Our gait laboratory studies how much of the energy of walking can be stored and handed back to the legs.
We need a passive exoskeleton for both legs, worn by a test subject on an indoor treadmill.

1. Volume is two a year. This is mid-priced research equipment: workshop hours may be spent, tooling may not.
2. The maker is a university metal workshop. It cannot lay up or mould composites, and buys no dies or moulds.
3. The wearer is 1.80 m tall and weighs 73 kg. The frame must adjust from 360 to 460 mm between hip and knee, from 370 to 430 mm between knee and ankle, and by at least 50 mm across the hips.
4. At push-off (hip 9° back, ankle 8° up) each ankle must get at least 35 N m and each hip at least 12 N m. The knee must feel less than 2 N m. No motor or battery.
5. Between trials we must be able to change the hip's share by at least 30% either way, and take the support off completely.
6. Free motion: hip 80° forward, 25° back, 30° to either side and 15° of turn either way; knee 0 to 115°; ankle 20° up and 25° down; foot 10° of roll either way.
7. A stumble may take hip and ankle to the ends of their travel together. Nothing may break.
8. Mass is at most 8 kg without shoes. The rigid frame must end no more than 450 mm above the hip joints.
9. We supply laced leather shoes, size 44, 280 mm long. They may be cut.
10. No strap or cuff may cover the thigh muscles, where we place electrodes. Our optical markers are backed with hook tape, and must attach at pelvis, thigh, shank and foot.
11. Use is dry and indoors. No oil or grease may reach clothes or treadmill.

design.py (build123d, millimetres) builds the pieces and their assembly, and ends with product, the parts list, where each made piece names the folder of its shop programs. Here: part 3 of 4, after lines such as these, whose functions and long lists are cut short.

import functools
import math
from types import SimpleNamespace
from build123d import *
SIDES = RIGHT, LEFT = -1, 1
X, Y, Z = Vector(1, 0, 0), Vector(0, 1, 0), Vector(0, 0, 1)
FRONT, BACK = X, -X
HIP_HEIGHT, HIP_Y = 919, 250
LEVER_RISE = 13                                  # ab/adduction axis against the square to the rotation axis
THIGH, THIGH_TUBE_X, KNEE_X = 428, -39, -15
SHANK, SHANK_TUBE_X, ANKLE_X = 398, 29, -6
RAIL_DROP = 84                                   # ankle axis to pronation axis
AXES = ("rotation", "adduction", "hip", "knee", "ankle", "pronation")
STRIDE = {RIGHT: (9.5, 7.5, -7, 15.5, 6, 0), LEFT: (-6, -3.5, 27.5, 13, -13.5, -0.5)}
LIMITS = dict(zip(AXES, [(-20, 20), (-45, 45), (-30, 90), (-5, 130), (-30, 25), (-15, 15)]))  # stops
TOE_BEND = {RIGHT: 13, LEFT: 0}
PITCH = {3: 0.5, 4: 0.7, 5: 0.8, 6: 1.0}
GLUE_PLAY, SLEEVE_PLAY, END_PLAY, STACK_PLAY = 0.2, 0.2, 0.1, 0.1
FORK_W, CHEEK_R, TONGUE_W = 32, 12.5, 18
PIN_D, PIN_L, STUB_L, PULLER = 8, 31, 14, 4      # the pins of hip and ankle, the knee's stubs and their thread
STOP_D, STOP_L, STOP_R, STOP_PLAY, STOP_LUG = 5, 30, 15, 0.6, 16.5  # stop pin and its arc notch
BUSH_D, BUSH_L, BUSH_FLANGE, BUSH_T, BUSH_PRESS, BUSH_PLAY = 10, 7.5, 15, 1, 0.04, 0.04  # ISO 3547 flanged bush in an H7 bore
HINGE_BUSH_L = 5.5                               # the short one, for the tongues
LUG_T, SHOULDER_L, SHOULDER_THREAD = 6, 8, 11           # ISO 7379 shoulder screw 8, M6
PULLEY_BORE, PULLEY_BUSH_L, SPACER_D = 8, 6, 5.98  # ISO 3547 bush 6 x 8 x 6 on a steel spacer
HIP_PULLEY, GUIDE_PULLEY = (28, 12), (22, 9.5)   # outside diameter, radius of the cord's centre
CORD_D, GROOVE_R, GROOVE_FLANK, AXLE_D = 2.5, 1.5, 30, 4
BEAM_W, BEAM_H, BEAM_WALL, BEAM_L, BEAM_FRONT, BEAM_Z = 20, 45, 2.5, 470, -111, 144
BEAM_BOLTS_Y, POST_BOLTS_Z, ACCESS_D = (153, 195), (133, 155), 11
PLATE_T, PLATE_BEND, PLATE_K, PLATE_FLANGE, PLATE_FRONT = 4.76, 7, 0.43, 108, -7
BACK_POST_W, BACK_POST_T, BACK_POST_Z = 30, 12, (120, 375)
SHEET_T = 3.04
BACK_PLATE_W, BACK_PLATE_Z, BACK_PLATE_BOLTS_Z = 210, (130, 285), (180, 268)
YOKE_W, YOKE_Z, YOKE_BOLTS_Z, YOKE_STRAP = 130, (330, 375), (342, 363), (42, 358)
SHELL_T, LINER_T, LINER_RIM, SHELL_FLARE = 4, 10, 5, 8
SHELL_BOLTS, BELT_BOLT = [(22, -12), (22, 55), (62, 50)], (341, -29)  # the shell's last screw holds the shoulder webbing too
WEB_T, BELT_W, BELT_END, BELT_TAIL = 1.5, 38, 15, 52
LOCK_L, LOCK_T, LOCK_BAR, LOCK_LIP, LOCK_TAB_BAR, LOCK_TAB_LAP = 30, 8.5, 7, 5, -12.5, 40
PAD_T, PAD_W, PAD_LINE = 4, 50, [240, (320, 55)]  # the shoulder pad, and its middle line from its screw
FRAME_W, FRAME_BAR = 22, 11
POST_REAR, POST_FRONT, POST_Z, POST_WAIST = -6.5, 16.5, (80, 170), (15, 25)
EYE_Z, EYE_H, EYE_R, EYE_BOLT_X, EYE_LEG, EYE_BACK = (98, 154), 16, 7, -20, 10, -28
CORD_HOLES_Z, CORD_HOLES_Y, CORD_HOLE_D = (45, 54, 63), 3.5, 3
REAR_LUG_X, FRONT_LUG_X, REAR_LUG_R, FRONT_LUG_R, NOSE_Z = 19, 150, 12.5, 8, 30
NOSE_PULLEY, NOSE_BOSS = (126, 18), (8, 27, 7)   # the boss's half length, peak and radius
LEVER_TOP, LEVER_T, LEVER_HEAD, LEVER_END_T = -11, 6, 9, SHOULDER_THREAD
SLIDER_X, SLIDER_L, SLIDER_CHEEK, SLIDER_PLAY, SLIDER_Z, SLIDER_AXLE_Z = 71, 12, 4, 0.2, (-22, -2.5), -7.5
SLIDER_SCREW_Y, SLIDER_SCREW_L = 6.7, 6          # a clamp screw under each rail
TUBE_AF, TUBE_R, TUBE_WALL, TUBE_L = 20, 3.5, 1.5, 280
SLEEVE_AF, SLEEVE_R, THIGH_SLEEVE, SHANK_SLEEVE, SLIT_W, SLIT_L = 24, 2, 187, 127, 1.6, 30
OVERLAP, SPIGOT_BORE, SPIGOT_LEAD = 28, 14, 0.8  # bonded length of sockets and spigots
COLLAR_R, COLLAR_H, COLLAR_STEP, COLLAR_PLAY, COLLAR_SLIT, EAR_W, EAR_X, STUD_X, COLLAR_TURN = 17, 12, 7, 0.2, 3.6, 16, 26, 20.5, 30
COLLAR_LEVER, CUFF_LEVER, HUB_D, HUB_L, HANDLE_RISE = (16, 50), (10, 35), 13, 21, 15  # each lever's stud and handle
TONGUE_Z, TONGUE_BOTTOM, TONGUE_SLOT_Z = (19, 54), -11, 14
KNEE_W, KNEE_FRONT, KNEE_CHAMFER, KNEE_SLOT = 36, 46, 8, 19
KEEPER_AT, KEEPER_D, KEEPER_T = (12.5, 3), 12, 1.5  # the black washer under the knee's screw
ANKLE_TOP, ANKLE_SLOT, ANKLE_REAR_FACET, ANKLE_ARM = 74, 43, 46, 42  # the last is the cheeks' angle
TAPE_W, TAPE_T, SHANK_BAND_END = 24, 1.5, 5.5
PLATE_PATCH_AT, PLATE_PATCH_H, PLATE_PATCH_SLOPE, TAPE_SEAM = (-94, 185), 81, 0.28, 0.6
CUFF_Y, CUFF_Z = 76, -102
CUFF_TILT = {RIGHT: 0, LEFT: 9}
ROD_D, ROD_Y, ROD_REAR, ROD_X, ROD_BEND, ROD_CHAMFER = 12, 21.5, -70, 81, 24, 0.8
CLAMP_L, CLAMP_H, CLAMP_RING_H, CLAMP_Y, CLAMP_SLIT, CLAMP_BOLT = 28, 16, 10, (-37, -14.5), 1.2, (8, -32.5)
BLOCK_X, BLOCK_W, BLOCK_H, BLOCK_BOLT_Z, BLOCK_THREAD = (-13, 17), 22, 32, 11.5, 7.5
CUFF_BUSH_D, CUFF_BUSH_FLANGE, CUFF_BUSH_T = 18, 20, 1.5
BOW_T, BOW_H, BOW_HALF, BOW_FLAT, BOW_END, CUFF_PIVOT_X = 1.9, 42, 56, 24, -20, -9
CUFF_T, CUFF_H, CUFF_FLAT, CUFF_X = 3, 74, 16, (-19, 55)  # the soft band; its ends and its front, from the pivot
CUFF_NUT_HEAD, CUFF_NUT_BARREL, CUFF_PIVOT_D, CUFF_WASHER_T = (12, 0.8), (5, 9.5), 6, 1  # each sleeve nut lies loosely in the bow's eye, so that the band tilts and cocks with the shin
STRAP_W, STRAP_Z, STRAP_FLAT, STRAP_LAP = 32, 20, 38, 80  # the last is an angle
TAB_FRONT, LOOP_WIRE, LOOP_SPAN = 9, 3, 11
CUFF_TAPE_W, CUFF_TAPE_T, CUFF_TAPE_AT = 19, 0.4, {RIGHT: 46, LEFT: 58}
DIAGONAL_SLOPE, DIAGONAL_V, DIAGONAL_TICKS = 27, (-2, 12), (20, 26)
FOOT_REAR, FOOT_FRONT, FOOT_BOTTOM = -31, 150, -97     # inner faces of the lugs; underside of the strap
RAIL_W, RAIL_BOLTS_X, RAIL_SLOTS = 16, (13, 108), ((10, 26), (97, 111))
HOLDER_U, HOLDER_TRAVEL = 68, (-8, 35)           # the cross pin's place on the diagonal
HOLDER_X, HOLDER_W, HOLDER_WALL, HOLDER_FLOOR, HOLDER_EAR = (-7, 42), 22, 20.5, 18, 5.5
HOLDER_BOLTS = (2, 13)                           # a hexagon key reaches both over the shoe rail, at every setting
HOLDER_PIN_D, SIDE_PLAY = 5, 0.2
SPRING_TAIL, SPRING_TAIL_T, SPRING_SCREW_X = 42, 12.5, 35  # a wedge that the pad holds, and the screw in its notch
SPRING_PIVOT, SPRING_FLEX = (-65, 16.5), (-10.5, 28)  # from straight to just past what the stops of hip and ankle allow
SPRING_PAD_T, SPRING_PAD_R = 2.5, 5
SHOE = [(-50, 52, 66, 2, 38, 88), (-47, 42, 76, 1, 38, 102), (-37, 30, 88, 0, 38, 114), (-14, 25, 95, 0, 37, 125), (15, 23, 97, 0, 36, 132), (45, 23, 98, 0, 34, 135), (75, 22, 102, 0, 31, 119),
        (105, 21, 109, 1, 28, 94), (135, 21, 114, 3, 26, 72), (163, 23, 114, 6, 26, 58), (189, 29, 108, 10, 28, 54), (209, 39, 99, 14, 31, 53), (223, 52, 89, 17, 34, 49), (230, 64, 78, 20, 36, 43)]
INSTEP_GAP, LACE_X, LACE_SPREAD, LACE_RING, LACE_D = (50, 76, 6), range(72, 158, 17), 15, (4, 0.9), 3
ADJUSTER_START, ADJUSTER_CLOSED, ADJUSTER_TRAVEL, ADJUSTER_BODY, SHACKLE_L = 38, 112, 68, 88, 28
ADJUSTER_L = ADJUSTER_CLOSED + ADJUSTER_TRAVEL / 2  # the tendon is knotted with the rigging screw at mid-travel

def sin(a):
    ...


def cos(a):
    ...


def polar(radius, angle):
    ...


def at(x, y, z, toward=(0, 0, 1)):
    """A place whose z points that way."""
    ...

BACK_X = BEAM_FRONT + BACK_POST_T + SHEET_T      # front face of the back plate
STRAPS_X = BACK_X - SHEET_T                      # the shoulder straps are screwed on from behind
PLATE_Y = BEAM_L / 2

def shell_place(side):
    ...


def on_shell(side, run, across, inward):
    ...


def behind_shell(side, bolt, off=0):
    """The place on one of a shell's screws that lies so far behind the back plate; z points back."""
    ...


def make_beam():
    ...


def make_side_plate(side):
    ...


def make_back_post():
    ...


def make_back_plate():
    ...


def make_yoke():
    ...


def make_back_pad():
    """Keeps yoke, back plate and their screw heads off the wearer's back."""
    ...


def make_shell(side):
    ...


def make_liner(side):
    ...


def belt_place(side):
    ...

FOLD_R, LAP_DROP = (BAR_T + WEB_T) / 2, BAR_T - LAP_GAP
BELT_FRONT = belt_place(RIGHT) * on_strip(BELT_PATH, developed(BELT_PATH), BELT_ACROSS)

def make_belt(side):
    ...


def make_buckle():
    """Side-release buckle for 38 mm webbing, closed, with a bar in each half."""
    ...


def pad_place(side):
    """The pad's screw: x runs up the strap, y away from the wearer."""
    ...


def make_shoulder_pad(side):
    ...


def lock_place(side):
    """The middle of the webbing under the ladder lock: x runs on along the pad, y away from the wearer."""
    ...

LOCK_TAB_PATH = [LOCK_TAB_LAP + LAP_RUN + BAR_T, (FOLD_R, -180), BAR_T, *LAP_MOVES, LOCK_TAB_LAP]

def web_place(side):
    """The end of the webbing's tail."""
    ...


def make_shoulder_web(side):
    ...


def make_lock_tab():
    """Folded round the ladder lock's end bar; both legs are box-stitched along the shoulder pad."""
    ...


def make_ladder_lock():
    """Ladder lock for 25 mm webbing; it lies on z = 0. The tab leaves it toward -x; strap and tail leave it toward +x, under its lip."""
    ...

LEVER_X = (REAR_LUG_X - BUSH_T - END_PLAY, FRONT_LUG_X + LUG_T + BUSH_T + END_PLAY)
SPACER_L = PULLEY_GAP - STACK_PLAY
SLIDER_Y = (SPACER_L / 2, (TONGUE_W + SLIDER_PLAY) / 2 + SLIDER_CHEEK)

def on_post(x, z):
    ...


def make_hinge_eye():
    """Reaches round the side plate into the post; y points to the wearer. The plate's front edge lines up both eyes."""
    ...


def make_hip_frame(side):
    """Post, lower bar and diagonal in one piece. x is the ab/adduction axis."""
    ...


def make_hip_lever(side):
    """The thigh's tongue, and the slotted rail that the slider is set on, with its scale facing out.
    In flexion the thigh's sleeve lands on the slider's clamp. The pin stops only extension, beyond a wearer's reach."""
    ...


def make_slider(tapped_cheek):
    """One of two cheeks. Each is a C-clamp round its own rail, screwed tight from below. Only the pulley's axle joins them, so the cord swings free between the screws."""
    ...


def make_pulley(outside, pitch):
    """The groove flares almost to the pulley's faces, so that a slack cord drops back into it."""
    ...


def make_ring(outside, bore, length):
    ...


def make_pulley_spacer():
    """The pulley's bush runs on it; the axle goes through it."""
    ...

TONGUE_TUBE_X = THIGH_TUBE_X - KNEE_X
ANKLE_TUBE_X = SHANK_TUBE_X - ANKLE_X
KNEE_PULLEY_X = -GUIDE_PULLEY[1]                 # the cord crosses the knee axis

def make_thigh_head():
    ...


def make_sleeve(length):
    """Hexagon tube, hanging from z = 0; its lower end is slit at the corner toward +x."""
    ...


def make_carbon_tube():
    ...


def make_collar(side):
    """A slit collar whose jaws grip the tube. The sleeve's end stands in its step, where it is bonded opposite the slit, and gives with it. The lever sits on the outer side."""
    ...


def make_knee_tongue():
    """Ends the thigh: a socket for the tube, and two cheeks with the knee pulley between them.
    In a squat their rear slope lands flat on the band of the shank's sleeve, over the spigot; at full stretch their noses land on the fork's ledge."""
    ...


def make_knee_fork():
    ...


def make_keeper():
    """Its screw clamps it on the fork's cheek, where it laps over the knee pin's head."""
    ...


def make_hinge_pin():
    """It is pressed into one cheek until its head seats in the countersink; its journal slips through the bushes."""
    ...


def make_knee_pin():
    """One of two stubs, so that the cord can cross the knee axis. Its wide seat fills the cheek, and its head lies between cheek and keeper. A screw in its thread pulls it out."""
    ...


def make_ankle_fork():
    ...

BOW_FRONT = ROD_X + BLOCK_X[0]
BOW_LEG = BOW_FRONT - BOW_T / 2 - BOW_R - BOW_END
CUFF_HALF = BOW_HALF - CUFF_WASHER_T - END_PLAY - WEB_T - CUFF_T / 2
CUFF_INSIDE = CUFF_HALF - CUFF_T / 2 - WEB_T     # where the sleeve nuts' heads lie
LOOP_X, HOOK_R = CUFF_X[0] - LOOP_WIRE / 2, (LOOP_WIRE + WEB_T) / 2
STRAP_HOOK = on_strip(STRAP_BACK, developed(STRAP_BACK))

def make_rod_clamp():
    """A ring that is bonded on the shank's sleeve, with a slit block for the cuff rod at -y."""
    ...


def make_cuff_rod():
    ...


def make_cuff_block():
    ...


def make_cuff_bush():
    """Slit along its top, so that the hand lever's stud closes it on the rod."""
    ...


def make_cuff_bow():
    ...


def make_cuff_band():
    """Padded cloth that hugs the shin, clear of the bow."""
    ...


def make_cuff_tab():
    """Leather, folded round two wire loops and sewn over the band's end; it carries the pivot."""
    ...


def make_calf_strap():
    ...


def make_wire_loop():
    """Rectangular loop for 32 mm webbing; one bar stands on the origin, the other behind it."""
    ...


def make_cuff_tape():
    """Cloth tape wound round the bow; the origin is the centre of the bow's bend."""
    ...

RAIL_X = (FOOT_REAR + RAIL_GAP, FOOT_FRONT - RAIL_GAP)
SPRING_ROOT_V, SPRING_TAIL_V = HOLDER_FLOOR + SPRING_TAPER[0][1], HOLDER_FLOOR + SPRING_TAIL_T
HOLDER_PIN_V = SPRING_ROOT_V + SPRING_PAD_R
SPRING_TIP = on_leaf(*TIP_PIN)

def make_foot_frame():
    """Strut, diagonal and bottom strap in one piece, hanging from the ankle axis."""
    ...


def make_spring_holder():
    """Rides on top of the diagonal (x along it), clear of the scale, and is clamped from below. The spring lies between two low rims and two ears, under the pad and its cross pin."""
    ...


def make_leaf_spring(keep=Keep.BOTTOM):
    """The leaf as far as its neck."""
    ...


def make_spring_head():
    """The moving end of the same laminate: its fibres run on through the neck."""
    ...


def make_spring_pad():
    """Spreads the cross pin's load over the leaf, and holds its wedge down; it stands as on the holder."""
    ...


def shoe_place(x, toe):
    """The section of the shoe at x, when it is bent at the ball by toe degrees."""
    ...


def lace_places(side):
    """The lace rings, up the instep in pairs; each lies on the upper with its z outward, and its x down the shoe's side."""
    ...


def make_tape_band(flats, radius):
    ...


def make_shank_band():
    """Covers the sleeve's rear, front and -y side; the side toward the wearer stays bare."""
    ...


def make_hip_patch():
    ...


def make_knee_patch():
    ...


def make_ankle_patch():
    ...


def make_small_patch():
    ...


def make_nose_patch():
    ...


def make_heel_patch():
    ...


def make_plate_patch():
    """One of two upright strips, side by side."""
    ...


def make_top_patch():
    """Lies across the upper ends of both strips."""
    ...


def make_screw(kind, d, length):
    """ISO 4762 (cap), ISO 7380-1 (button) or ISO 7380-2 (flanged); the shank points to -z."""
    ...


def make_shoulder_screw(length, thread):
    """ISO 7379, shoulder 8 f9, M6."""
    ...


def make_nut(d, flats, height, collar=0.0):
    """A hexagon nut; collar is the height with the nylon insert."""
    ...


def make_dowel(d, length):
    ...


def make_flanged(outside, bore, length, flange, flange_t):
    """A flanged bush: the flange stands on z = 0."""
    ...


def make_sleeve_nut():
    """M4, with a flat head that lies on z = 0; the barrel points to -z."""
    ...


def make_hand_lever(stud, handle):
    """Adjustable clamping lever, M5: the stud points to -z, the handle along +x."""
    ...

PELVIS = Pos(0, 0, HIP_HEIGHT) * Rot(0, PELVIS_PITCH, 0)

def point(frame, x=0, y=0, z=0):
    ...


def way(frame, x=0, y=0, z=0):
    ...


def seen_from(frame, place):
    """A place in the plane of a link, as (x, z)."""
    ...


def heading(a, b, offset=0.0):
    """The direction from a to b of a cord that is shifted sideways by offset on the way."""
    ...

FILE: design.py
def make_leg(side, angles, flex=0):
    pose, leg = dict(zip(AXES, angles)), SimpleNamespace(side=side, name="right" if side == RIGHT else "left")
    leg.post = PELVIS * Pos(0, side * HIP_Y, 0) * Rot(0, 0, side * pose["rotation"])
    leg.frame = leg.post * Rot(0, -LEVER_RISE, 0)
    leg.lever = leg.frame * Rot(-side * pose["adduction"], 0, 0)
    leg.slider = leg.lever * Pos(SLIDER_X, 0, 0) * Rot(0, 0, 0 if side == RIGHT else 180)
    leg.thigh = leg.lever * Rot(0, -pose["hip"], 0)
    leg.knee = leg.thigh * Pos(KNEE_X, 0, -THIGH)
    leg.shank = leg.knee * Rot(0, pose["knee"], 0)
    leg.ankle = leg.shank * Pos(ANKLE_X, 0, -SHANK)
    leg.foot = leg.ankle * Rot(0, -pose["ankle"], 0)
    leg.holder = leg.foot * Rot(0, DIAGONAL_SLOPE, 0) * Pos(HOLDER_U, 0, 0)
    leg.shoe = leg.foot * Pos(0, 0, -RAIL_DROP) * Rot(side * pose["pronation"], 0, 0)
    flip = Rot(0 if side == RIGHT else 180, 0, 0)
    leg.rail = leg.shoe * flip
    leg.eyes = [PELVIS * Pos(0, side * HIP_Y, z) * flip for z in EYE_Z]
    leg.forks, leg.tongues = [leg.thigh, leg.shank, leg.ankle], [leg.lever, leg.knee, leg.foot]
    leg.sleeves = [leg.thigh * Pos(THIGH_TUBE_X, 0, -CHEEK_R) * Rot(0, 0, side * COLLAR_TURN), leg.shank * Pos(SHANK_TUBE_X, 0, -CHEEK_R) * Rot(0, 0, -side * COLLAR_TURN)]
    leg.collars = [sleeve * Pos(0, 0, COLLAR_H / 2 - COLLAR_STEP - length) for sleeve, length in zip(leg.sleeves, (THIGH_SLEEVE, SHANK_SLEEVE))]
    leg.clamp = leg.shank * Pos(SHANK_TUBE_X, 0, CUFF_Z) * Rot(0, 0, 0 if side == RIGHT else 180)
    leg.cuff = leg.shank * Pos(0, -side * CUFF_Y, CUFF_Z)
    leg.block = leg.cuff * Pos(ROD_X, 0, 0)
    leg.hand_levers = [collar * Pos(STUD_X, side * EAR_W / 2, 0) * Rot(-side * 90, 0, 0) * Rot(0, 0, 180 + side * turn) for collar, turn in zip(leg.collars, (18, -10))]
    leg.cuff_lever = leg.block * Pos(CUFF_BUSH_D / 2 - 0.05 + CUFF_LEVER[0], 0, 0) * Rot(0, 90, 0) * Rot(0, 0, 0 if side == RIGHT else 80)
    leg.band = leg.cuff * Pos(CUFF_PIVOT_X, 0, 0) * Rot(0, CUFF_TILT[side], 0)
    leg.loops = [leg.band * Pos(LOOP_X, w * CUFF_HALF, h * STRAP_Z) for w in SIDES for h in SIDES]
    leg.pulleys = [frame * at(x, 0, z, (0, side, 0)) for frame, (x, z) in ((leg.frame, NOSE_PULLEY), (leg.lever, (SLIDER_X, SLIDER_AXLE_Z)), (leg.knee, (KNEE_PULLEY_X, 0)))]
    leg.lugs = [leg.frame * at(REAR_LUG_X - BUSH_T, 0, 0, FRONT), leg.frame * at(FRONT_LUG_X + LUG_T + BUSH_T, 0, 0, BACK),
                leg.foot * at(FOOT_REAR - LUG_T - BUSH_T, 0, -RAIL_DROP, FRONT), leg.foot * at(FOOT_FRONT + LUG_T + BUSH_T, 0, -RAIL_DROP, BACK)]
    leg.shoulder_screws = [lug * Pos(0, 0, SHOULDER_L - END_PLAY) for lug in leg.lugs[:2]] + [lug * at(0, 0, -END_PLAY, -Z) for lug in leg.lugs[2:]]
    leg.bushes = [eye * at(0, 0, h * (EYE_H / 2 + BUSH_T), (0, 0, -h)) for eye in leg.eyes for h in SIDES] + leg.lugs
    leg.keepers = [leg.shank * at(KEEPER_AT[0], w * KNEE_W / 2, KEEPER_AT[1], w * Y) for w in SIDES]
    leg.bend = leg.holder * Pos(SPRING_PIVOT[0], 0, SPRING_PIVOT[1])
    leg.tip = leg.bend * Rot(0, flex, 0) * Pos(-SPRING_PIVOT[0], 0, -SPRING_PIVOT[1]) * SPRING_TIP
    tip = seen_from(leg.knee, leg.tip)
    leg.calf_run = heading((KNEE_PULLEY_X, 0), tip, -GUIDE_PULLEY[1])
    leg.adjuster = leg.knee * Pos(tip[0], 0, tip[1]) * Rot(0, 270 - leg.calf_run, 0)
    leg.cord_hole = leg.post * at(POST_WAIST[0], -side * CORD_HOLES_Y, CORD_HOLES_Z[-1], (-1, 0, 0))
    return leg


LEGS = [make_leg(side, STRIDE[side]) for side in SIDES]
BUCKLE = Pos(BELT_FRONT.position.X + FOLD_R, 0, BELT_FRONT.position.Z)
UPRIGHT = Plane.YZ.location
OUTSIDE = (FORK_W + TAPE_T) / 2

THIGH_BANDS, SHANK_BAND, TUBE_BANDS = (-CHEEK_R, -84, -154), -22, (-THIGH + TONGUE_Z[1] + TAPE_W, -227)
RAIL_PATCHES, PATCH_Z = (-16, 46, 135), (-73, -63)


def on_rail(side):
    """The rail's patches: three on its outer side, and the rear two again on its top."""
    return [Rot(turn, 0, 0) * Pos(x, 0, (RAIL_W + TAPE_T) / 2) for turn, xs in ((-side * 90, RAIL_PATCHES), (0, RAIL_PATCHES[:2])) for x in xs]


def on_side_plate(side, strip_number, layer):
    run = strip_number * TAPE_W
    return Pos(PLATE_PATCH_AT[0] + run, side * (PLATE_Y + (layer + 0.5) * TAPE_T), PLATE_PATCH_AT[1] - run * PLATE_PATCH_SLOPE) * Plane.XZ.location


def outward(side, bolt, off):
    """A place on a shell, off from its middle, with z pointing away from the wearer."""
    return on_shell(side, *bolt, -off) * at(0, 0, 0, (0, side, 0))


def inward(side, bolt, off):
    return on_shell(side, *bolt, off) * at(0, 0, 0, (0, -side, 0))


# The M5 screws at the back. The shells have their washers in front, the shoulder pads and webbing theirs behind.
SHELL_FIXINGS = [inward(side, bolt, SHELL_T / 2) for bolt in SHELL_BOLTS for side in SIDES]
PAD_FIXINGS = [at(STRAPS_X - PAD_T, side * YOKE_STRAP[0], YOKE_STRAP[1], BACK) for side in SIDES]
WEB_FIXINGS = [behind_shell(side, SHELL_BOLTS[-1], WEB_T) for side in SIDES]
BELT_FIXINGS = [outward(side, BELT_BOLT, SHELL_T / 2 + WEB_T) for side in SIDES]
WASHER_T = {4: 0.8, 5: 1, 6: 1.6}
BACK_HEADS = [at(BACK_X, place.position.Y, place.position.Z, FRONT) for place in PAD_FIXINGS] + [place * Pos(0, 0, WASHER_T[5]) for place in SHELL_FIXINGS]
BACK_NUTS = [behind_shell(side, bolt) for bolt in SHELL_BOLTS[:-1] for side in SIDES] + [place * Pos(0, 0, WASHER_T[5]) for place in PAD_FIXINGS + WEB_FIXINGS]


# ================================================================ how the pieces are held, move and go together
PER_LEG = {"Hinge eye": 2, "Eye screw": 2, "Bush": 8, "Shoulder screw": 4, "Hip pulley": 2, "Pulley bush": 3, "Pulley spacer": 3,
           "Hinge bush": 6, "Hinge pin": 2, "Knee pin": 2, "Stop pin": 2, "collar": 2, "Collar lever": 2, "Carbon tube": 2,
           "Keeper": 2, "Keeper screw": 2, "Sleeve band": 3, "Slider screw": 2, "Tube band": 2, "Clamp screw": 2, "Bow screw": 2, "Cuff screw": 2, "Cuff nut": 2, "Wire loop": 4, "Cuff tab": 2, "Cuff washer": 2, "Calf strap": 2,
           "Holder washer": 2, "Holder screw": 2, "Rail washer": 2, "Rail screw": 2, "Rail patch": 5, "Plate patch": 2, "Lace ring": 2 * len(LACE_X), "Knot": 2, "Beam screw": 2, "Beam washer": 2, "Beam nut": 2}
# One stride in eighths, from heel strike: the six axes, and how far the spring is bent.
SLACK = SPRING_FLEX[0]
GAIT = [(-6, -3, 28, 10, -10, -2, SLACK), (-2, 4, 27, 20, -6, 5, SLACK), (2, 6, 16, 18, 1, 4, SLACK), (6, 6, 3, 12, 6, 2, -3.5),
        (9, 6, -9, 14, 8, 0, 2.5), (6, 0, -4, 40, -13, -5, SLACK), (0, -5, 18, 72, -8, -3, SLACK), (-5, -4, 32, 38, -5, -2, SLACK)]
THIGH_TRAVEL = (TUBE_L + TONGUE_Z[1] + CHEEK_R - THIGH, 45)  # the tubes bottom on the spigots
SHANK_TRAVEL = (TUBE_L + ANKLE_TOP + CHEEK_R - SHANK, 35)
SLIDER_TRAVEL, ADJUSTER_SWING, ADJUSTER_SQUAT = (-24, 40), -32, 12
CORD_LOAD = 280
SPARE_END = [(66, 86, 55), (100, 116, 0), (131, 90, -65), (139, 46, -85)]  # x, z and heading on the hip frame
KNOT_TAIL = [(-2, 10, 120), (-9, 17, 130), (-14, 25, 80)]                  # and from the shackle's end
# The loop of each lace's bow: x, y inward from the shoe's middle, and height.
LACE_LOOP = {RIGHT: [(76, 12, 126), (105, 20, 98), (131, 22, 81), (172, 22, 68), (188, 14, 60), (166, 8, 64)],
             LEFT: [(74, 14, 122), (96, 30, 90), (111, 38, 69), (116, 44, 53), (104, 43, 46), (93, 39, 62), (86, 31, 90)]}


def names(leg, *pieces):
    """A leg's copies: of a piece all, of (piece, 0, 2) the first and the third. Handed pieces are given in lower case."""
    found = []
    for piece, *picks in [(p,) if isinstance(p, str) else p for p in pieces]:
        count = PER_LEG.get(piece, 1)
        name, first = (f"{leg.name.capitalize()} {piece}", 0) if piece.islower() else (piece, count * (leg.side == LEFT))
        found += [f"{name}-{first + k + 1}" for k in picks or range(count)]
    return found


def numbered(piece, numbers):
    return [f"{piece}-{k + 1}" for k in numbers]


def leg_bodies(leg):
    bodies = {
        "hip frame": ["hip frame", "King pin", "King pin washer", "King pin nut", "Post patch", ("Bush", 4, 5), "Nose axle", ("Pulley spacer", 0), ("Knot", 0)],
        "nose pulley": [("Hip pulley", 0), ("Pulley bush", 0)],
        "hip lever": ["hip lever", ("Shoulder screw", 0, 1), ("Hinge bush", 0, 1)],
        "slider": ["Slider", "Slider cheek", "Slider axle", "Slider screw", ("Pulley spacer", 1)],
        "hip pulley": [("Hip pulley", 1), ("Pulley bush", 1)],
        "thigh": ["Thigh head", ("Hinge pin", 0), ("Stop pin", 0), "Thigh sleeve", ("collar", 0), ("Collar lever", 0), "Sleeve band", "Hip patch"],
        "lower thigh": [("Carbon tube", 0), ("Tube band", 0), "Knee tongue", ("Hinge bush", 2, 3), "Knee axle", ("Pulley spacer", 2)],
        "knee pulley": ["Guide pulley", ("Pulley bush", 2)],
        "shank": ["Knee fork", "Knee pin", "Keeper", "Keeper screw", "Knee patch", "Shank sleeve", ("collar", 1), ("Collar lever", 1), "Shank band", "Rod clamp", "Clamp screw", "Cuff rod", "Cuff block",
                  "Cuff bush", "Cuff lever", "Cuff bow", "Bow screw", "Cuff tape"],
        "cuff": ["Cuff band", "Cuff tab", "Cuff nut", "Cuff washer", "Cuff screw", "Wire loop", "Calf strap"],
        "lower shank": [("Carbon tube", 1), ("Tube band", 1), "Ankle fork", ("Hinge pin", 1), ("Stop pin", 1), "Ankle patch"],
        "foot": ["Foot frame", ("Hinge bush", 4, 5), ("Bush", 6, 7), "Nose patch", "Heel patch"],
        "spring holder": ["Spring holder", "Holder pin", "Holder washer", "Holder screw", "Leaf spring", "Spring pad", "Spring screw"],
        "spring tip": ["Spring head", "Tip pin"],
        "adjuster": ["Thimble", "Cord loop", "Rigging screw", "Shackle", "Shackle pin", ("Knot", 1)],
        "shoe": ["Shoe rail", ("Shoulder screw", 2, 3), "Sole block", "Rail washer", "Rail screw", "Rail patch", "sole", "upper", "Lace ring"]}
    return {f"{leg.name} {body}": names(leg, *pieces) for body, pieces in bodies.items()}


def leg_joins(leg):
    joins = [("shell", "liner", "glue"), ("side plate", "Plate patch", "glue"), ("Top patch", "Plate patch", "glue"), ("Lock tab", "shoulder pad", "sew"), ("hip frame", "Post patch", "glue"),
             (("Hinge eye", 0), ("Bush", 0, 1), "press"), (("Hinge eye", 1), ("Bush", 2, 3), "press"), ("hip frame", ("Bush", 4, 5), "press"), ("Foot frame", ("Bush", 6, 7), "press"),
             *[(wheel, ("Pulley bush", k), "press") for k, wheel in enumerate((("Hip pulley", 0), ("Hip pulley", 1), "Guide pulley"))],
             *[(tongue, ("Hinge bush", 2 * k, 2 * k + 1), "press") for k, tongue in enumerate(("hip lever", "Knee tongue", "Foot frame"))],
             ("Thigh head", ("Hinge pin", 0), "press"), ("Knee fork", "Knee pin", "press"), ("Ankle fork", ("Hinge pin", 1), "press"), ("Knee tongue", "Knee axle", "press"),
             ("Thigh head", ("Stop pin", 0), "press"), ("Ankle fork", ("Stop pin", 1), "press"), ("Spring holder", "Holder pin", "press"),
             ("Spring head", "Tip pin", "glue"), ("Cord loop", "Thimble", "tie"),
             ("Thigh head", "Thigh sleeve", "glue"), ("Knee fork", "Shank sleeve", "glue"), ("Knee tongue", ("Carbon tube", 0), "glue"), ("Ankle fork", ("Carbon tube", 1), "glue"),
             *[(("collar", k), sleeve, "glue") for k, sleeve in enumerate(("Thigh sleeve", "Shank sleeve"))], ("Rod clamp", "Shank sleeve", "glue"),
             ("Rod clamp", "Cuff rod", "clamp"), ("Cuff bush", "Cuff rod", "clamp"),  # loosened, they let the cuff slide and tilt to fit the shin
             ("Thigh sleeve", "Sleeve band", "glue"), ("Shank sleeve", "Shank band", "glue"), *[(("Carbon tube", k), ("Tube band", k), "glue") for k in range(2)],
             ("Thigh head", "Hip patch", "glue"), ("Knee fork", "Knee patch", "glue"), ("Ankle fork", "Ankle patch", "glue"), ("Shoe rail", "Rail patch", "glue"),
             ("Foot frame", "Nose patch", "glue"), ("Foot frame", "Heel patch", "glue"),
             ("Cuff bow", "Cuff tape", "glue"), ("Cuff band", "Cuff tab", "sew"), *[(("Cuff tab", k), ("Wire loop", 2 * k, 2 * k + 1), "linked") for k in range(2)],
             *[(("Calf strap", k), ("Wire loop", k, k + 2), "linked") for k in range(2)], ("sole", "Sole block", "glue"), ("Cord loop", "Rigging screw", "linked"), ("Rigging screw", "Shackle pin", "linked")]
    return [[first, second, how] for one, others, how in joins for first in names(leg, one) for second in names(leg, others)]


def leg_axes(leg):
    """The six hinges: the link before, the link after, a frame on the axis, its direction, and the pieces that meet at each end."""
    return dict(zip(AXES, [(None, "hip frame", leg.post * Pos(0, 0, sum(EYE_Z) / 2), leg.side * Z, [(("Hinge eye", 0), "hip frame")] * 2),
                           ("hip frame", "hip lever", leg.frame * Pos(sum(LEVER_X) / 2, 0, 0), -leg.side * X, [("hip frame", "hip lever")] * 2),
                           ("hip lever", "thigh", leg.lever, -Y, [(("Stop pin", 0), "hip lever"), ("Thigh sleeve", ("Slider screw", 0))]),
                           ("lower thigh", "shank", leg.knee, Y, [("Knee fork", "Knee tongue"), ("Shank band", "Knee tongue")]),
                           ("lower shank", "foot", leg.ankle, -Y, [(("Stop pin", 1), "Foot frame")] * 2),
                           ("foot", "shoe", leg.shoe * Pos(sum(RAIL_X) / 2, 0, 0), leg.side * X, [("Shoe rail", "Foot frame")] * 2)]))


def leg_range(leg, axis):
    return [limit - STRIDE[leg.side][AXES.index(axis)] for limit in LIMITS[axis]]


def leg_joints(leg):
    def joint(name, kind, on, moves, frame, axis, **more):
        return {"name": f"{leg.name} {name}", "type": kind, "on": f"{leg.name} {on}" if on else "pelvis", "moves": f"{leg.name} {moves}", "at": point(frame), "axis": way(frame, *axis), **more}

    # On a slack tendon the leaf is straight. With the toes down the adjuster swings back, clear of the shank; in a squat it leans toward the calf.
    clear, squat = ({"after": {f"{leg.name} spring": SLACK, f"{leg.name} adjuster": swing}} for swing in (ADJUSTER_SWING, ADJUSTER_SQUAT))
    after = {"ankle": clear, "knee": squat}
    # The six hinges are free: the "load" that holds and moves them is the wearer's leg
    return [*[joint(axis, "hinge", on, moves, frame, along, range=leg_range(leg, axis), holds_by="load", **after.get(axis, {})) for axis, (on, moves, frame, along, _) in leg_axes(leg).items()],
            # Each hand lever closes its collar on the tube; the tendon's thrust passes from the collar's step into the sleeve's end.
            joint("thigh length", "slide", "thigh", "lower thigh", leg.collars[0], -Z, range=THIGH_TRAVEL, comes_out=True, holds_by=names(leg, ("collar", 0), ("Carbon tube", 0))),
            joint("shank length", "slide", "shank", "lower shank", leg.collars[1], -Z, range=SHANK_TRAVEL, comes_out=True, holds_by=names(leg, ("collar", 1), ("Carbon tube", 1))),
            # The tendon pulls the slider forward with up to 1.8 times its force, 500 N; each screw squeezes its rail with 2 kN and holds about 900 N.
            joint("hip offset", "slide", "hip lever", "slider", leg.lever * Pos(SLIDER_X, 0, LEVER_TOP), X, range=SLIDER_TRAVEL, holds_by=names(leg, ("Slider screw", 0), "hip lever")),
            *[joint(pulley, "hinge", on, pulley, frame, Z) for pulley, on, frame in zip(("nose pulley", "hip pulley", "knee pulley"), ("hip frame", "slider", "lower thigh"), leg.pulleys)],
            joint("ankle offset", "slide", "foot", "spring holder", leg.holder * Pos(0, 0, DIAGONAL_V[1]), X, range=HOLDER_TRAVEL, holds_by=names(leg, "Spring holder", "Foot frame"), **clear),
            joint("spring", "hinge", "spring holder", "spring tip", leg.bend, Y, range=SPRING_FLEX, flexes=names(leg, "Leaf spring")[0],  # it bends all along
                  after={f"{leg.name} adjuster": ADJUSTER_SWING, f"{leg.name} ankle": leg_range(leg, "ankle")[1]}),
            joint("cuff", "hinge", "shank", "cuff", leg.band, Y, slack=True),  # it hangs in its bow like a bail, so that it lies flat on the shin
            joint("adjuster", "hinge", "spring tip", "adjuster", leg.tip, Y, slack=True)]  # it hangs on a cord loop and points along the tendon


def leg_stops(leg):
    return [{"joint": f"{leg.name} {axis}", "at": end, "between": names(leg, *meet)} for axis, (*_, pairs) in leg_axes(leg).items() for end, meet in zip(leg_range(leg, axis), pairs)]


def leg_cords(leg):
    """The tendon, from its knot behind the post to the shackle, its two spare ends, and the shoelace with its loop."""
    def run(body, frame, x, z, angle, y=0):
        return [f"{leg.name} {body}", point(frame, x, y, z), way(frame, cos(angle), 0, sin(angle))]

    def wrap(body, frame, centre, radius, *angles):
        """Round a pulley, heading along angles; a positive radius turns from x toward z."""
        return [run(body, frame, centre[0] + radius * sin(angle), centre[1] - radius * cos(angle), angle) for angle in angles]

    small, large, slider = GUIDE_PULLEY[1], HIP_PULLEY[1], (SLIDER_X, SLIDER_AXLE_Z)
    outlet, y = on_post(POST_WAIST[1] + 2, CORD_HOLES_Z[-1]), -leg.side * CORD_HOLES_Y
    forward, back = heading(outlet, NOSE_PULLEY, large), heading(NOSE_PULLEY, slider, -2 * large) % 360
    down = heading(slider, seen_from(leg.lever, leg.pulleys[2]), small + large) % 360
    thigh_run, eye = down - STRIDE[leg.side][2], ADJUSTER_START + ADJUSTER_L + SHACKLE_L
    tendon = [run("hip frame", leg.frame, *on_post(POST_WAIST[0] - 9, CORD_HOLES_Z[-1]), -LEVER_RISE, y), run("hip frame", leg.frame, *outlet, -LEVER_RISE, y),
              *wrap("hip frame", leg.frame, NOSE_PULLEY, -large, forward, -70, -115, back), *wrap("slider", leg.lever, slider, large, back, (back + down) / 2, down),
              *wrap("lower thigh", leg.knee, (KNEE_PULLEY_X, 0), -small, thigh_run, leg.calf_run), run("adjuster", leg.adjuster, 0, eye + 23, -90), run("adjuster", leg.adjuster, 0, eye + 2, -90)]
    spare = [run("hip frame", leg.frame, *on_post(POST_WAIST[0] - 6, CORD_HOLES_Z[-1]), -LEVER_RISE, -y), run("hip frame", leg.frame, *outlet, -LEVER_RISE, -y),
             *[run("hip frame", leg.frame, x, z, angle, leg.side * (FRAME_W / 2 + 2 * CORD_D)) for x, z, angle in SPARE_END]]
    tail = [run("adjuster", leg.adjuster, x, eye + z, angle) for x, z, angle in KNOT_TAIL]
    rings = [leg.shoe * ring for ring in lace_places(leg.side)]
    lace = [[f"{leg.name} shoe", point(rings[k], z=LACE_D), way(rings[k], y=w * leg.side * SIDES[k % 2])] for w in (1, -1) for k in [2 * pair + (pair + (w < 0)) % 2 for pair in range(len(LACE_X))][::w]]
    bow = [Vector(point(leg.shoe * shoe_place(x, TOE_BEND[leg.side]), 0, -leg.side * (sum(SHOE[-5][1:3]) / 2 + across), z)) for x, across, z in LACE_LOOP[leg.side]]
    loop = [[f"{leg.name} shoe", list(spot), list((after - before).normalized())] for before, spot, after in zip(bow[:1] + bow, bow, bow[1:] + bow[-1:])]
    return [*[{"d": CORD_D, "finish": CORD, "through": through} for through in (tendon, spare, tail)], *[{"d": LACE_D, "finish": CLOTH, "through": through} for through in (lace, loop)]]


def step(copies, frame, toward, travel):
    return {"put": copies, "from": way(frame, *toward), "travel": travel}


def pelvis_order():
    def put(copies, toward, travel=40, frame=PELVIS):
        return step(copies, frame, toward, travel)

    def threaded(leg, piece):
        return {"put": names(leg, piece), "in_place": "threaded"}

    steps = [{"put": ["Back post-1"]}, put(["Back plate-1", "Yoke-1"], X), put(numbered("Plate screw", range(4)), X)]
    for leg in LEGS:
        lock = [{"put": names(leg, "Ladder lock")}, threaded(leg, "Lock tab"), put(names(leg, "shoulder pad"), -Y, 10, PELVIS * lock_place(leg.side))]
        steps += [{"group": f"{leg.name} strap", "steps": lock}, put([f"@{leg.name} strap"], Z, 400), threaded(leg, "shoulder webbing"), put(names(leg, "shell"), X, 300)]
    belt = [{"group": "belt", "steps": [{"put": ["Buckle-1"]}, *[threaded(leg, "belt") for leg in LEGS]]}, put(["@belt"], X, 90)]
    for leg, fixing in zip(LEGS, BELT_FIXINGS):
        belt += [*[put(names(leg, piece), Z, 20, PELVIS * fixing) for piece in ("Belt washer", "Belt screw")], put(names(leg, "Belt nut"), -Z, 15, PELVIS * fixing)]
    fixings, washers, in_front = range(len(BACK_NUTS)), range(len(SHELL_FIXINGS + PAD_FIXINGS + WEB_FIXINGS)), len(SHELL_FIXINGS)
    return [*steps, put(numbered("Back washer", washers[:in_front]), X, 20), put(numbered("Back screw", fixings[:-len(WEB_FIXINGS)]) + numbered("Web screw", range(len(WEB_FIXINGS))), X, 25),
            put(numbered("Back washer", washers[in_front:]), -X, 12), put(numbered("Back nut", fixings), -X, 12), *belt,
            *[put(names(leg, "liner"), (1, -leg.side, 0), 30) for leg in LEGS], put(["Back pad-1"], X, 20),
            put(["Beam-1"], -X), put(numbered("Post screw", range(2)), -X), *[put(names(leg, "side plate"), leg.side * Y, 100) for leg in LEGS], put(numbered("Beam screw", range(4)), -X),
            *[{"put": numbered(piece, range(4)), "path": [way(PELVIS, x=15), way(PELVIS, z=-120)]} for piece in ("Beam washer", "Beam nut")], *[put(names(leg, piece), leg.side * Y) for leg in LEGS for piece in ("Plate patch", "Top patch")]]


def leg_order(leg):
    out = leg.side * Y

    def put(frame, toward, travel, *pieces):
        return step(names(leg, *pieces), frame, toward, travel)

    def group(name, first, steps, frame, toward, travel):
        return [{"group": f"{leg.name} {name}", "steps": [{"put": names(leg, first)}, *steps]}, step([f"@{leg.name} {name}"], frame, toward, travel)]

    def steered(name, first, steps, *path):
        """A group that comes in by several moves."""
        return [{"group": f"{leg.name} {name}", "steps": [{"put": names(leg, first)}, *steps]}, {"put": [f"@{leg.name} {name}"], "path": list(path)}]

    def laid(how, *pieces):
        return {"put": names(leg, *pieces), "in_place": how}

    def pulley(k, name, wheel, *path):
        return steered(name, wheel, [put(leg.pulleys[k], Z, 10, (piece, k)) for piece in ("Pulley bush", "Pulley spacer")], *path)

    def bushes(k):
        """They are pressed into the tongue from both sides."""
        return [put(leg.tongues[k], w * Y, 10, ("Hinge bush", 2 * k + j)) for j, w in enumerate(SIDES)]

    def collar(k):
        return [put(leg.forks[k], -Z, 30, ("collar", k)), put(leg.hand_levers[k], Z, 25, ("Collar lever", k))]

    def bush(k):
        return put(leg.bushes[k], -Z, 12, ("Bush", k))

    eyes = [s for k in range(2) for s in group(f"eye {k + 1}", ("Hinge eye", k), [bush(2 * k), bush(2 * k + 1)], leg.post, -X, 40)]
    frame = [bush(4), bush(5), put(leg.frame, out, 10, "Post patch"), *eyes, put(leg.post, Z, 110, "King pin"), put(leg.post, -Z, 15, "King pin washer"), put(leg.post, -Z, 15, "King pin nut")]
    thigh = [put(leg.thigh, -Z, 40, "Thigh sleeve"), *collar(0), laid("wound", "Sleeve band")]
    lower_thigh = [*pulley(2, "knee pulley", "Guide pulley", way(leg.knee, z=-45)), put(leg.knee, out, 25, "Knee axle"), *bushes(1), put(leg.knee, Z, 40, ("Carbon tube", 0)), laid("wound", ("Tube band", 0))]
    shank = [put(leg.shank, -Z, 40, "Shank sleeve"), put(leg.shank, -Z, 70, "Rod clamp"), *collar(1), laid("wound", "Shank band")]
    band = [put(leg.band, -X, 20, "Wire loop"), laid("threaded", "Cuff tab"), laid("threaded", "Calf strap")]
    cuff = [put(leg.cuff, out, 30, "Cuff bush"), put(leg.cuff, -X, 20, "Cuff bow"), put(leg.cuff, -X, 20, "Bow screw"), laid("wound", "Cuff tape"), *group("band", "Cuff band", band, leg.cuff, -X, 100),
            put(leg.cuff, Z, 50, "Cuff washer"), *[put(leg.cuff, toward * w * Y, 15, (piece, k)) for piece, toward in (("Cuff nut", -1), ("Cuff screw", 1)) for k, w in enumerate(SIDES)]]
    lower_shank = [put(leg.ankle, Z, 40, ("Carbon tube", 1)), laid("wound", ("Tube band", 1))]
    foot = [*bushes(2), bush(6), bush(7), put(leg.holder, Z, 20, "Spring holder"), put(leg.holder, -Z, 10, "Holder washer"), put(leg.holder, -Z, 20, "Holder screw"),
            put(leg.foot, out, 30, "Shoe rail"), *[put(leg.shoulder_screws[k], Z, 25, ("Shoulder screw", k)) for k in (2, 3)],
            put(leg.foot, out, 10, "Nose patch", "Heel patch"), put(leg.holder, Z, 40, "Leaf spring", "Spring head"),
            put(leg.holder, Z, 20, "Spring pad"), put(leg.holder, out, 30, "Holder pin"), put(leg.holder, Z, 25, "Spring screw")]
    shoe = [{"put": names(leg, "sole", "upper", "Lace ring")}, put(leg.shoe, out, 90, "Sole block")]
    adjuster = [put(leg.adjuster, Z, 15, "Shackle"), put(leg.adjuster, -Y, 25, "Shackle pin"), laid("tied", "Cord loop"), put(leg.adjuster, out, 10, "Thimble")]
    # The king pin lines up both eyes before their screws go in.
    return [*group("hip frame", "hip frame", frame, PELVIS, X, 50), put(PELVIS, out, 25, "Eye screw"),
            *group("hip lever", "hip lever", bushes(0), leg.lever, -Z, 40), *[put(leg.shoulder_screws[k], Z, 22, ("Shoulder screw", k)) for k in (0, 1)],
            *pulley(0, "nose pulley", ("Hip pulley", 0), way(leg.frame, x=-26, z=27), way(leg.frame, y=leg.side * 30)), put(leg.frame, out, 25, "Nose axle"),
            *pulley(1, "hip pulley", ("Hip pulley", 1), way(leg.lever, z=-45)), put(leg.slider, Y, 15, "Slider"), put(leg.slider, -Y, 15, "Slider cheek"),
            put(leg.lever, out, 35, "Slider axle"), put(leg.lever, -Z, 15, "Slider screw"),
            *group("thigh", "Thigh head", thigh, leg.thigh, -X, 40), put(leg.thigh, out, 35, ("Hinge pin", 0), ("Stop pin", 0)), put(leg.thigh, out, 10, "Hip patch"),
            *group("lower thigh", "Knee tongue", lower_thigh, leg.thigh, -Z, 120),
            *group("shank", "Knee fork", shank, leg.shank, X, 40), *[put(leg.knee, w * Y, 20, (piece, k)) for piece in ("Knee pin", "Keeper", "Keeper screw") for k, w in enumerate(SIDES)], put(leg.shank, out, 10, "Knee patch"),
            put(leg.shank, X, 130, "Cuff rod"), put(leg.shank, Z, 20, "Clamp screw"), *group("cuff", "Cuff block", cuff, leg.cuff, -out, 30), put(leg.cuff, X, 20, "Cuff lever"),
            *group("lower shank", "Ankle fork", lower_shank, leg.shank, -Z, 120),
            *group("foot", "Foot frame", foot, leg.ankle, (-cos(ANKLE_ARM), 0, -sin(ANKLE_ARM)), 50),
            put(leg.ankle, out, 35, ("Hinge pin", 1), ("Stop pin", 1)), put(leg.ankle, out, 10, "Ankle patch"),
            {"group": f"{leg.name} shoe", "steps": shoe}, step([f"@{leg.name} shoe"], leg.shoe, -out, 30),
            put(leg.shoe, out, 10, "Rail washer"), put(leg.shoe, out, 35, "Rail screw"), put(leg.shoe, out, 10, ("Rail patch", 0, 1, 2)), put(leg.shoe, out, 25, ("Rail patch", 3, 4)),
            *steered("adjuster", "Rigging screw", adjuster, way(leg.tip, z=20), way(leg.tip, x=-30), way(leg.knee, x=-100)), put(leg.tip, out, 25, "Tip pin"), laid("tied", "Knot")]


def walk():
    show = []
    for beat in range(1, len(GAIT) + 1):
        move = {}
        for leg, phase in zip(LEGS, (len(GAIT) // 2, 0)):
            *angles, flex = GAIT[(beat + phase) % len(GAIT)]
            now = make_leg(leg.side, angles, flex)
            move |= {f"{leg.name} {axis}": angle - drawn for axis, angle, drawn in zip(AXES, angles, STRIDE[leg.side])}
            swing = [heading((0, 0), seen_from(state.tip, state.adjuster * Pos(0, 0, 1))) for state in (leg, now)]
            move |= {f"{leg.name} spring": flex, f"{leg.name} adjuster": round(swing[0] - swing[1], 1)}
        show.append({"move": move, "seconds": 0.75, "steady": True})
    return show


def made(folder, material, finish):
    return {"folder": folder, "material": material, "finish": finish}


def stud(d, start, end):
    return [{"male": True, "d": d, "pitch": PITCH[d], "from": [0, 0, start], "to": [0, 0, end]}]


ALLOY, STRONG_ALLOY, SHEET_ALLOY = "aluminium 6061-T6", "aluminium 7075-T6", "aluminium 5052-H32"
SHOES, RESIN = "laced leather shoes, size 44", "#c2ab62"
BRIGHT, ANODISED, BLACK, CLOTH, CORD, STAINLESS = "aluminium", "#1c1c1e anodised", "#1c1c1e paint", "#161618 fabric", "#dcdcd4 plastic", "stainless steel"

if __name__ == "__main__":
    washer4, washer5, washer6 = make_ring(9, 4.3, WASHER_T[4]), make_ring(10, 5.3, WASHER_T[5]), make_ring(12, 6.4, WASHER_T[6])
    nut4, lock_nut5, lock_nut6 = make_nut(4, 7, 3.2), make_nut(5, 8, 4.7, 6.2), make_nut(6, 10, 5.2, 7)
    screw = functools.cache(make_screw)
    once = functools.cache(lambda make, *sizes: make(*sizes))
    right, left = LEGS
    assembly = Compound(children=[
        PELVIS * Pos(BEAM_FRONT - BEAM_W / 2, 0, BEAM_Z) * make_beam(),  # Beam-1
        PELVIS * Pos(BEAM_FRONT + PLATE_T / 2, RIGHT * (PLATE_Y - PLATE_FLANGE), 0) * Rot(0, 0, RIGHT * 90) * make_side_plate(RIGHT),  # Right side plate-1
        PELVIS * Pos(BEAM_FRONT + PLATE_T / 2, LEFT * (PLATE_Y - PLATE_FLANGE), 0) * Rot(0, 0, LEFT * 90) * make_side_plate(LEFT),  # Left side plate-1
        *[PELVIS * at(BEAM_FRONT - BEAM_WALL, side * y, BEAM_Z, BACK) * screw("cap", 6, 18) for side in SIDES for y in BEAM_BOLTS_Y],  # Beam screw
        *[PELVIS * at(BEAM_FRONT + PLATE_T, side * y, BEAM_Z, FRONT) * washer6 for side in SIDES for y in BEAM_BOLTS_Y],  # Beam washer
        *[PELVIS * at(BEAM_FRONT + PLATE_T + WASHER_T[6], side * y, BEAM_Z, FRONT) * lock_nut6 for side in SIDES for y in BEAM_BOLTS_Y],  # Beam nut
        PELVIS * Pos(BEAM_FRONT + BACK_POST_T / 2, 0, 0) * make_back_post(),  # Back post-1
        *[PELVIS * at(BEAM_FRONT - BEAM_WALL, 0, z, BACK) * screw("cap", 6, 12) for z in POST_BOLTS_Z],  # Post screw
        PELVIS * Pos(BACK_X - SHEET_T, 0, 0) * UPRIGHT * make_back_plate(),  # Back plate-1
        PELVIS * Pos(BACK_X - SHEET_T, 0, 0) * UPRIGHT * make_yoke(),  # Yoke-1
        *[PELVIS * at(BACK_X, 0, z, FRONT) * screw("button", 6, 14) for z in BACK_PLATE_BOLTS_Z + YOKE_BOLTS_Z],  # Plate screw
        PELVIS * Pos(BACK_X, 0, 0) * UPRIGHT * make_back_pad(),  # Back pad-1
        PELVIS * shell_place(RIGHT) * make_shell(RIGHT),  # Right shell-1
        PELVIS * shell_place(LEFT) * make_shell(LEFT),  # Left shell-1
        PELVIS * on_shell(RIGHT, 0, 0, (SHELL_T + LINER_T) / 2) * Pos(-LINER_RIM, 0, 0) * make_liner(RIGHT),  # Right liner-1
        PELVIS * on_shell(LEFT, 0, 0, (SHELL_T + LINER_T) / 2) * Pos(-LINER_RIM, 0, 0) * make_liner(LEFT),  # Left liner-1
        PELVIS * belt_place(RIGHT) * make_belt(RIGHT),  # Right belt-1
        PELVIS * belt_place(LEFT) * make_belt(LEFT),  # Left belt-1
        PELVIS * BUCKLE * make_buckle(),  # Buckle-1
        *[PELVIS * place * washer4 for place in BELT_FIXINGS],  # Belt washer
        *[PELVIS * place * Pos(0, 0, WASHER_T[4]) * screw("button", 4, 10) for place in BELT_FIXINGS],  # Belt screw
        *[PELVIS * inward(side, BELT_BOLT, SHELL_T / 2) * nut4 for side in SIDES],  # Belt nut
        PELVIS * pad_place(RIGHT) * make_shoulder_pad(RIGHT),  # Right shoulder pad-1
        PELVIS * pad_place(LEFT) * make_shoulder_pad(LEFT),  # Left shoulder pad-1
        PELVIS * web_place(RIGHT) * make_shoulder_web(RIGHT),  # Right shoulder webbing-1
        PELVIS * web_place(LEFT) * make_shoulder_web(LEFT),  # Left shoulder webbing-1
        *[PELVIS * lock_place(side) * Pos(LOCK_TAB_BAR - LOCK_TAB_PATH[0], 0, 0) * Rot(180, 0, 0) * once(make_lock_tab) for side in SIDES],  # Lock tab
        *[PELVIS * lock_place(side) * Pos(0, -WEB_T / 2, 0) * Rot(-90, 0, 0) * once(make_ladder_lock) for side in SIDES],  # Ladder lock
        *[PELVIS * place * washer5 for place in SHELL_FIXINGS + PAD_FIXINGS + WEB_FIXINGS],  # Back washer
        *[PELVIS * place * screw("button", 5, 16) for place in BACK_HEADS[:-len(WEB_FIXINGS)]],  # Back screw
        *[PELVIS * place * screw("button", 5, 20) for place in BACK_HEADS[-len(WEB_FIXINGS):]],  # Web screw
        *[PELVIS * place * lock_nut5 for place in BACK_NUTS],  # Back nut
        *[PELVIS * on_side_plate(side, k, 0) * once(make_plate_patch) for side in SIDES for k in range(2)],  # Plate patch
        *[PELVIS * on_side_plate(side, 0, 1) * once(make_top_patch) for side in SIDES],  # Top patch

        *[eye * once(make_hinge_eye) for leg in LEGS for eye in leg.eyes],  # Hinge eye
        *[PELVIS * at(EYE_BOLT_X, side * PLATE_Y, z, (0, side, 0)) * screw("button", 6, 14) for side in SIDES for z in EYE_Z],  # Eye screw
        *[place * once(make_flanged, BUSH_D + BUSH_PRESS, PIN_D + BUSH_PLAY, BUSH_L, BUSH_FLANGE, BUSH_T) for leg in LEGS for place in leg.bushes],  # Bush
        right.frame * make_hip_frame(RIGHT),  # Right hip frame-1
        left.frame * make_hip_frame(LEFT),  # Left hip frame-1
        *[leg.post * Pos(0, 0, POST_Z[1]) * once(make_shoulder_screw, POST_Z[1] - POST_Z[0], SHOULDER_THREAD) for leg in LEGS],  # King pin
        *[leg.post * Pos(0, 0, POST_Z[0] - WASHER_T[6]) * washer6 for leg in LEGS],  # King pin washer
        *[leg.post * at(0, 0, POST_Z[0] - WASHER_T[6], (0, 0, -1)) * lock_nut6 for leg in LEGS],  # King pin nut
        *[leg.post * Pos(5, leg.side * (FRAME_W + TAPE_T) / 2, 156) * Plane.XZ.location * Rot(0, 0, 90) * once(make_small_patch) for leg in LEGS],  # Post patch
        right.lever * make_hip_lever(RIGHT),  # Right hip lever-1
        left.lever * make_hip_lever(LEFT),  # Left hip lever-1
        *[place * once(make_shoulder_screw, SHOULDER_L, SHOULDER_THREAD) for leg in LEGS for place in leg.shoulder_screws],  # Shoulder screw
        *[leg.slider * once(make_slider, True) for leg in LEGS],  # Slider
        *[leg.slider * Rot(0, 0, 180) * once(make_slider, False) for leg in LEGS],  # Slider cheek
        *[leg.slider * at(0, w * SLIDER_SCREW_Y, LEVER_TOP - LEVER_T - SLIDER_SCREW_L, -Z) * screw("cap", 4, SLIDER_SCREW_L) for leg in LEGS for w in SIDES],  # Slider screw
        *[place * once(make_pulley, *HIP_PULLEY) for leg in LEGS for place in leg.pulleys[:2]],  # Hip pulley
        *[leg.pulleys[2] * once(make_pulley, *GUIDE_PULLEY) for leg in LEGS],  # Guide pulley
        *[place * Pos(0, 0, -PULLEY_BUSH_L / 2) * once(make_ring, PULLEY_BORE + BUSH_PRESS, round(SPACER_D) + BUSH_PLAY, PULLEY_BUSH_L) for leg in LEGS for place in leg.pulleys],  # Pulley bush
        *[place * Pos(0, 0, -SPACER_L / 2) * once(make_pulley_spacer) for leg in LEGS for place in leg.pulleys],  # Pulley spacer
        *[leg.pulleys[0] * Pos(0, 0, FRAME_W / 2) * screw("button", 4, 20) for leg in LEGS],  # Nose axle
        *[leg.pulleys[1] * Pos(0, 0, SLIDER_Y[1]) * screw("button", 4, 25) for leg in LEGS],  # Slider axle
        *[leg.pulleys[2] * Pos(0, 0, -TONGUE_W / 2) * once(make_dowel, AXLE_D, TONGUE_W) for leg in LEGS],  # Knee axle

        *[tongue * at(0, w * (TONGUE_W / 2 + BUSH_T), 0, -w * Y) * once(make_flanged, BUSH_D + BUSH_PRESS, PIN_D + BUSH_PLAY, HINGE_BUSH_L, BUSH_FLANGE, BUSH_T) for leg in LEGS for tongue in leg.tongues for w in SIDES],  # Hinge bush

        *[fork * at(0, leg.side * FORK_W / 2, 0, -leg.side * Y) * once(make_hinge_pin) for leg in LEGS for fork in leg.forks[::2]],  # Hinge pin
        *[leg.shank * at(0, w * KNEE_W / 2, 0, -w * Y) * once(make_knee_pin) for leg in LEGS for w in SIDES],  # Knee pin
        *[fork * at(x, -STOP_L / 2, z, (0, 1, 0)) * once(make_dowel, STOP_D, STOP_L) for leg in LEGS for fork, (x, z) in ((leg.thigh, (-STOP_R, 0)), (leg.ankle, polar(STOP_R, ANKLE_ARM)))],  # Stop pin
        *[leg.thigh * once(make_thigh_head) for leg in LEGS],  # Thigh head
        *[leg.sleeves[0] * once(make_sleeve, THIGH_SLEEVE) for leg in LEGS],  # Thigh sleeve
        *[leg.sleeves[1] * once(make_sleeve, SHANK_SLEEVE) for leg in LEGS],  # Shank sleeve
        *[collar * once(make_collar, RIGHT) for collar in right.collars],  # Right collar
        *[collar * once(make_collar, LEFT) for collar in left.collars],  # Left collar
        *[place * once(make_hand_lever, *COLLAR_LEVER) for leg in LEGS for place in leg.hand_levers],  # Collar lever
        *[fork * Pos(x, 0, z - OVERLAP) * once(make_carbon_tube) for leg in LEGS for fork, x, z in ((leg.knee, TONGUE_TUBE_X, TONGUE_Z[1]), (leg.ankle, ANKLE_TUBE_X, ANKLE_TOP))],  # Carbon tube
        *[leg.knee * once(make_knee_tongue) for leg in LEGS],  # Knee tongue
        *[leg.shank * once(make_knee_fork) for leg in LEGS],  # Knee fork
        *[place * once(make_keeper) for leg in LEGS for place in leg.keepers],  # Keeper
        *[place * Pos(0, 0, KEEPER_T) * screw("button", 3, 8) for leg in LEGS for place in leg.keepers],  # Keeper screw
        *[leg.ankle * once(make_ankle_fork) for leg in LEGS],  # Ankle fork
        *[leg.thigh * Pos(THIGH_TUBE_X, 0, z) * once(make_tape_band, SLEEVE_AF, SLEEVE_R) for leg in LEGS for z in THIGH_BANDS],  # Sleeve band
        *[leg.shank * Pos(SHANK_TUBE_X, 0, SHANK_BAND - TAPE_W / 2) * Rot(0, 0, 0 if leg.side == RIGHT else 180) * once(make_shank_band) for leg in LEGS],  # Shank band
        *[place * once(make_tape_band, TUBE_AF, TUBE_R) for leg in LEGS for place in (leg.thigh * Pos(THIGH_TUBE_X, 0, TUBE_BANDS[0]), leg.shank * Pos(SHANK_TUBE_X, 0, TUBE_BANDS[1]))],  # Tube band
        *[leg.thigh * Pos(0, leg.side * OUTSIDE, 0) * Rot(90, 0, 180) * once(make_hip_patch) for leg in LEGS],  # Hip patch
        *[leg.shank * Pos(0, leg.side * (KNEE_W + TAPE_T) / 2, 0) * Rot(90, 0, 0) * once(make_knee_patch) for leg in LEGS],  # Knee patch
        *[leg.ankle * Pos(0, leg.side * OUTSIDE, 0) * Rot(90, 0, ANKLE_ARM) * once(make_ankle_patch) for leg in LEGS],  # Ankle patch

        *[leg.clamp * once(make_rod_clamp) for leg in LEGS],  # Rod clamp
        *[leg.clamp * Pos(w * CLAMP_BOLT[0], CLAMP_BOLT[1], CLAMP_H / 2) * screw("cap", 4, 16) for leg in LEGS for w in SIDES],  # Clamp screw
        *[leg.shank * Pos(0, leg.side * ROD_Y, CUFF_Z) * Rot(0 if leg.side == RIGHT else 180, 0, 0) * once(make_cuff_rod) for leg in LEGS],  # Cuff rod
        *[leg.block * once(make_cuff_block) for leg in LEGS],  # Cuff block
        *[leg.block * Pos(0, leg.side * BLOCK_W / 2, 0) * Rot(leg.side * 90, 0, 0) * once(make_cuff_bush) for leg in LEGS],  # Cuff bush
        *[leg.cuff_lever * once(make_hand_lever, *CUFF_LEVER) for leg in LEGS],  # Cuff lever
        *[leg.cuff * Pos(BOW_END, -BOW_HALF - BOW_T / 2, 0) * once(make_cuff_bow) for leg in LEGS],  # Cuff bow
        *[leg.cuff * at(BOW_FRONT - BOW_T, 0, h * BLOCK_BOLT_Z, BACK) * screw("button", 4, 8) for leg in LEGS for h in SIDES],  # Bow screw
        *[leg.cuff * Pos(BOW_END + BOW_LEG, -BOW_FLAT / 2, 0) * Rot(0, 0, CUFF_TAPE_AT[leg.side] - 90) * once(make_cuff_tape) for leg in LEGS],  # Cuff tape
        *[leg.band * Pos(CUFF_X[0], -CUFF_HALF, 0) * once(make_cuff_band) for leg in LEGS],  # Cuff band
        *[leg.band * Pos(TAB_FRONT, w * CUFF_HALF + HOOK_R, 0) * Rot(0, 0, 180) * once(make_cuff_tab) for leg in LEGS for w in SIDES],  # Cuff tab
        *[leg.band * at(0, w * CUFF_INSIDE, 0, -w * Y) * once(make_sleeve_nut) for leg in LEGS for w in SIDES],  # Cuff nut
        *[leg.band * at(0, w * (BOW_HALF - END_PLAY), 0, -w * Y) * once(make_ring, 10, 5.3, CUFF_WASHER_T) for leg in LEGS for w in SIDES],  # Cuff washer
        *[leg.band * at(0, w * (CUFF_INSIDE + CUFF_NUT_BARREL[1]), 0, w * Y) * screw("flanged", 4, 8) for leg in LEGS for w in SIDES],  # Cuff screw
        *[loop * once(make_wire_loop) for leg in LEGS for loop in leg.loops],  # Wire loop
        *[loop * Pos(-LOOP_SPAN, HOOK_R, 0) * STRAP_HOOK.inverse() * once(make_calf_strap) for leg in LEGS for loop in leg.loops[2:]],  # Calf strap

        *[leg.foot * once(make_foot_frame) for leg in LEGS],  # Foot frame
        *[leg.foot * Pos(0, leg.side * (TONGUE_W + TAPE_T) / 2, 0) * Plane.XZ.location * once(make_nose_patch) for leg in LEGS],  # Nose patch
        *[leg.foot * Pos(0, leg.side * (TONGUE_W + TAPE_T) / 2, 0) * Plane.XZ.location * once(make_heel_patch) for leg in LEGS],  # Heel patch
        *[leg.holder * once(make_spring_holder) for leg in LEGS],  # Spring holder
        *[leg.holder * at(0, -HOLDER_W / 2, HOLDER_PIN_V, (0, 1, 0)) * once(make_dowel, HOLDER_PIN_D, HOLDER_W) for leg in LEGS],  # Holder pin
        *[leg.holder * at(x, 0, DIAGONAL_V[0], -Z) * washer5 for leg in LEGS for x in HOLDER_BOLTS],  # Holder washer
        *[leg.holder * at(x, 0, DIAGONAL_V[0] - WASHER_T[5], -Z) * screw("button", 5, 20) for leg in LEGS for x in HOLDER_BOLTS],  # Holder screw
        *[leg.holder * once(make_leaf_spring) for leg in LEGS],  # Leaf spring
        *[leg.holder * once(make_spring_head) for leg in LEGS],  # Spring head
        *[leg.holder * once(make_spring_pad) for leg in LEGS],  # Spring pad
        *[leg.holder * Pos(SPRING_SCREW_X, 0, SPRING_TAIL_V + SPRING_PAD_T) * screw("cap", 5, 20) for leg in LEGS],  # Spring screw
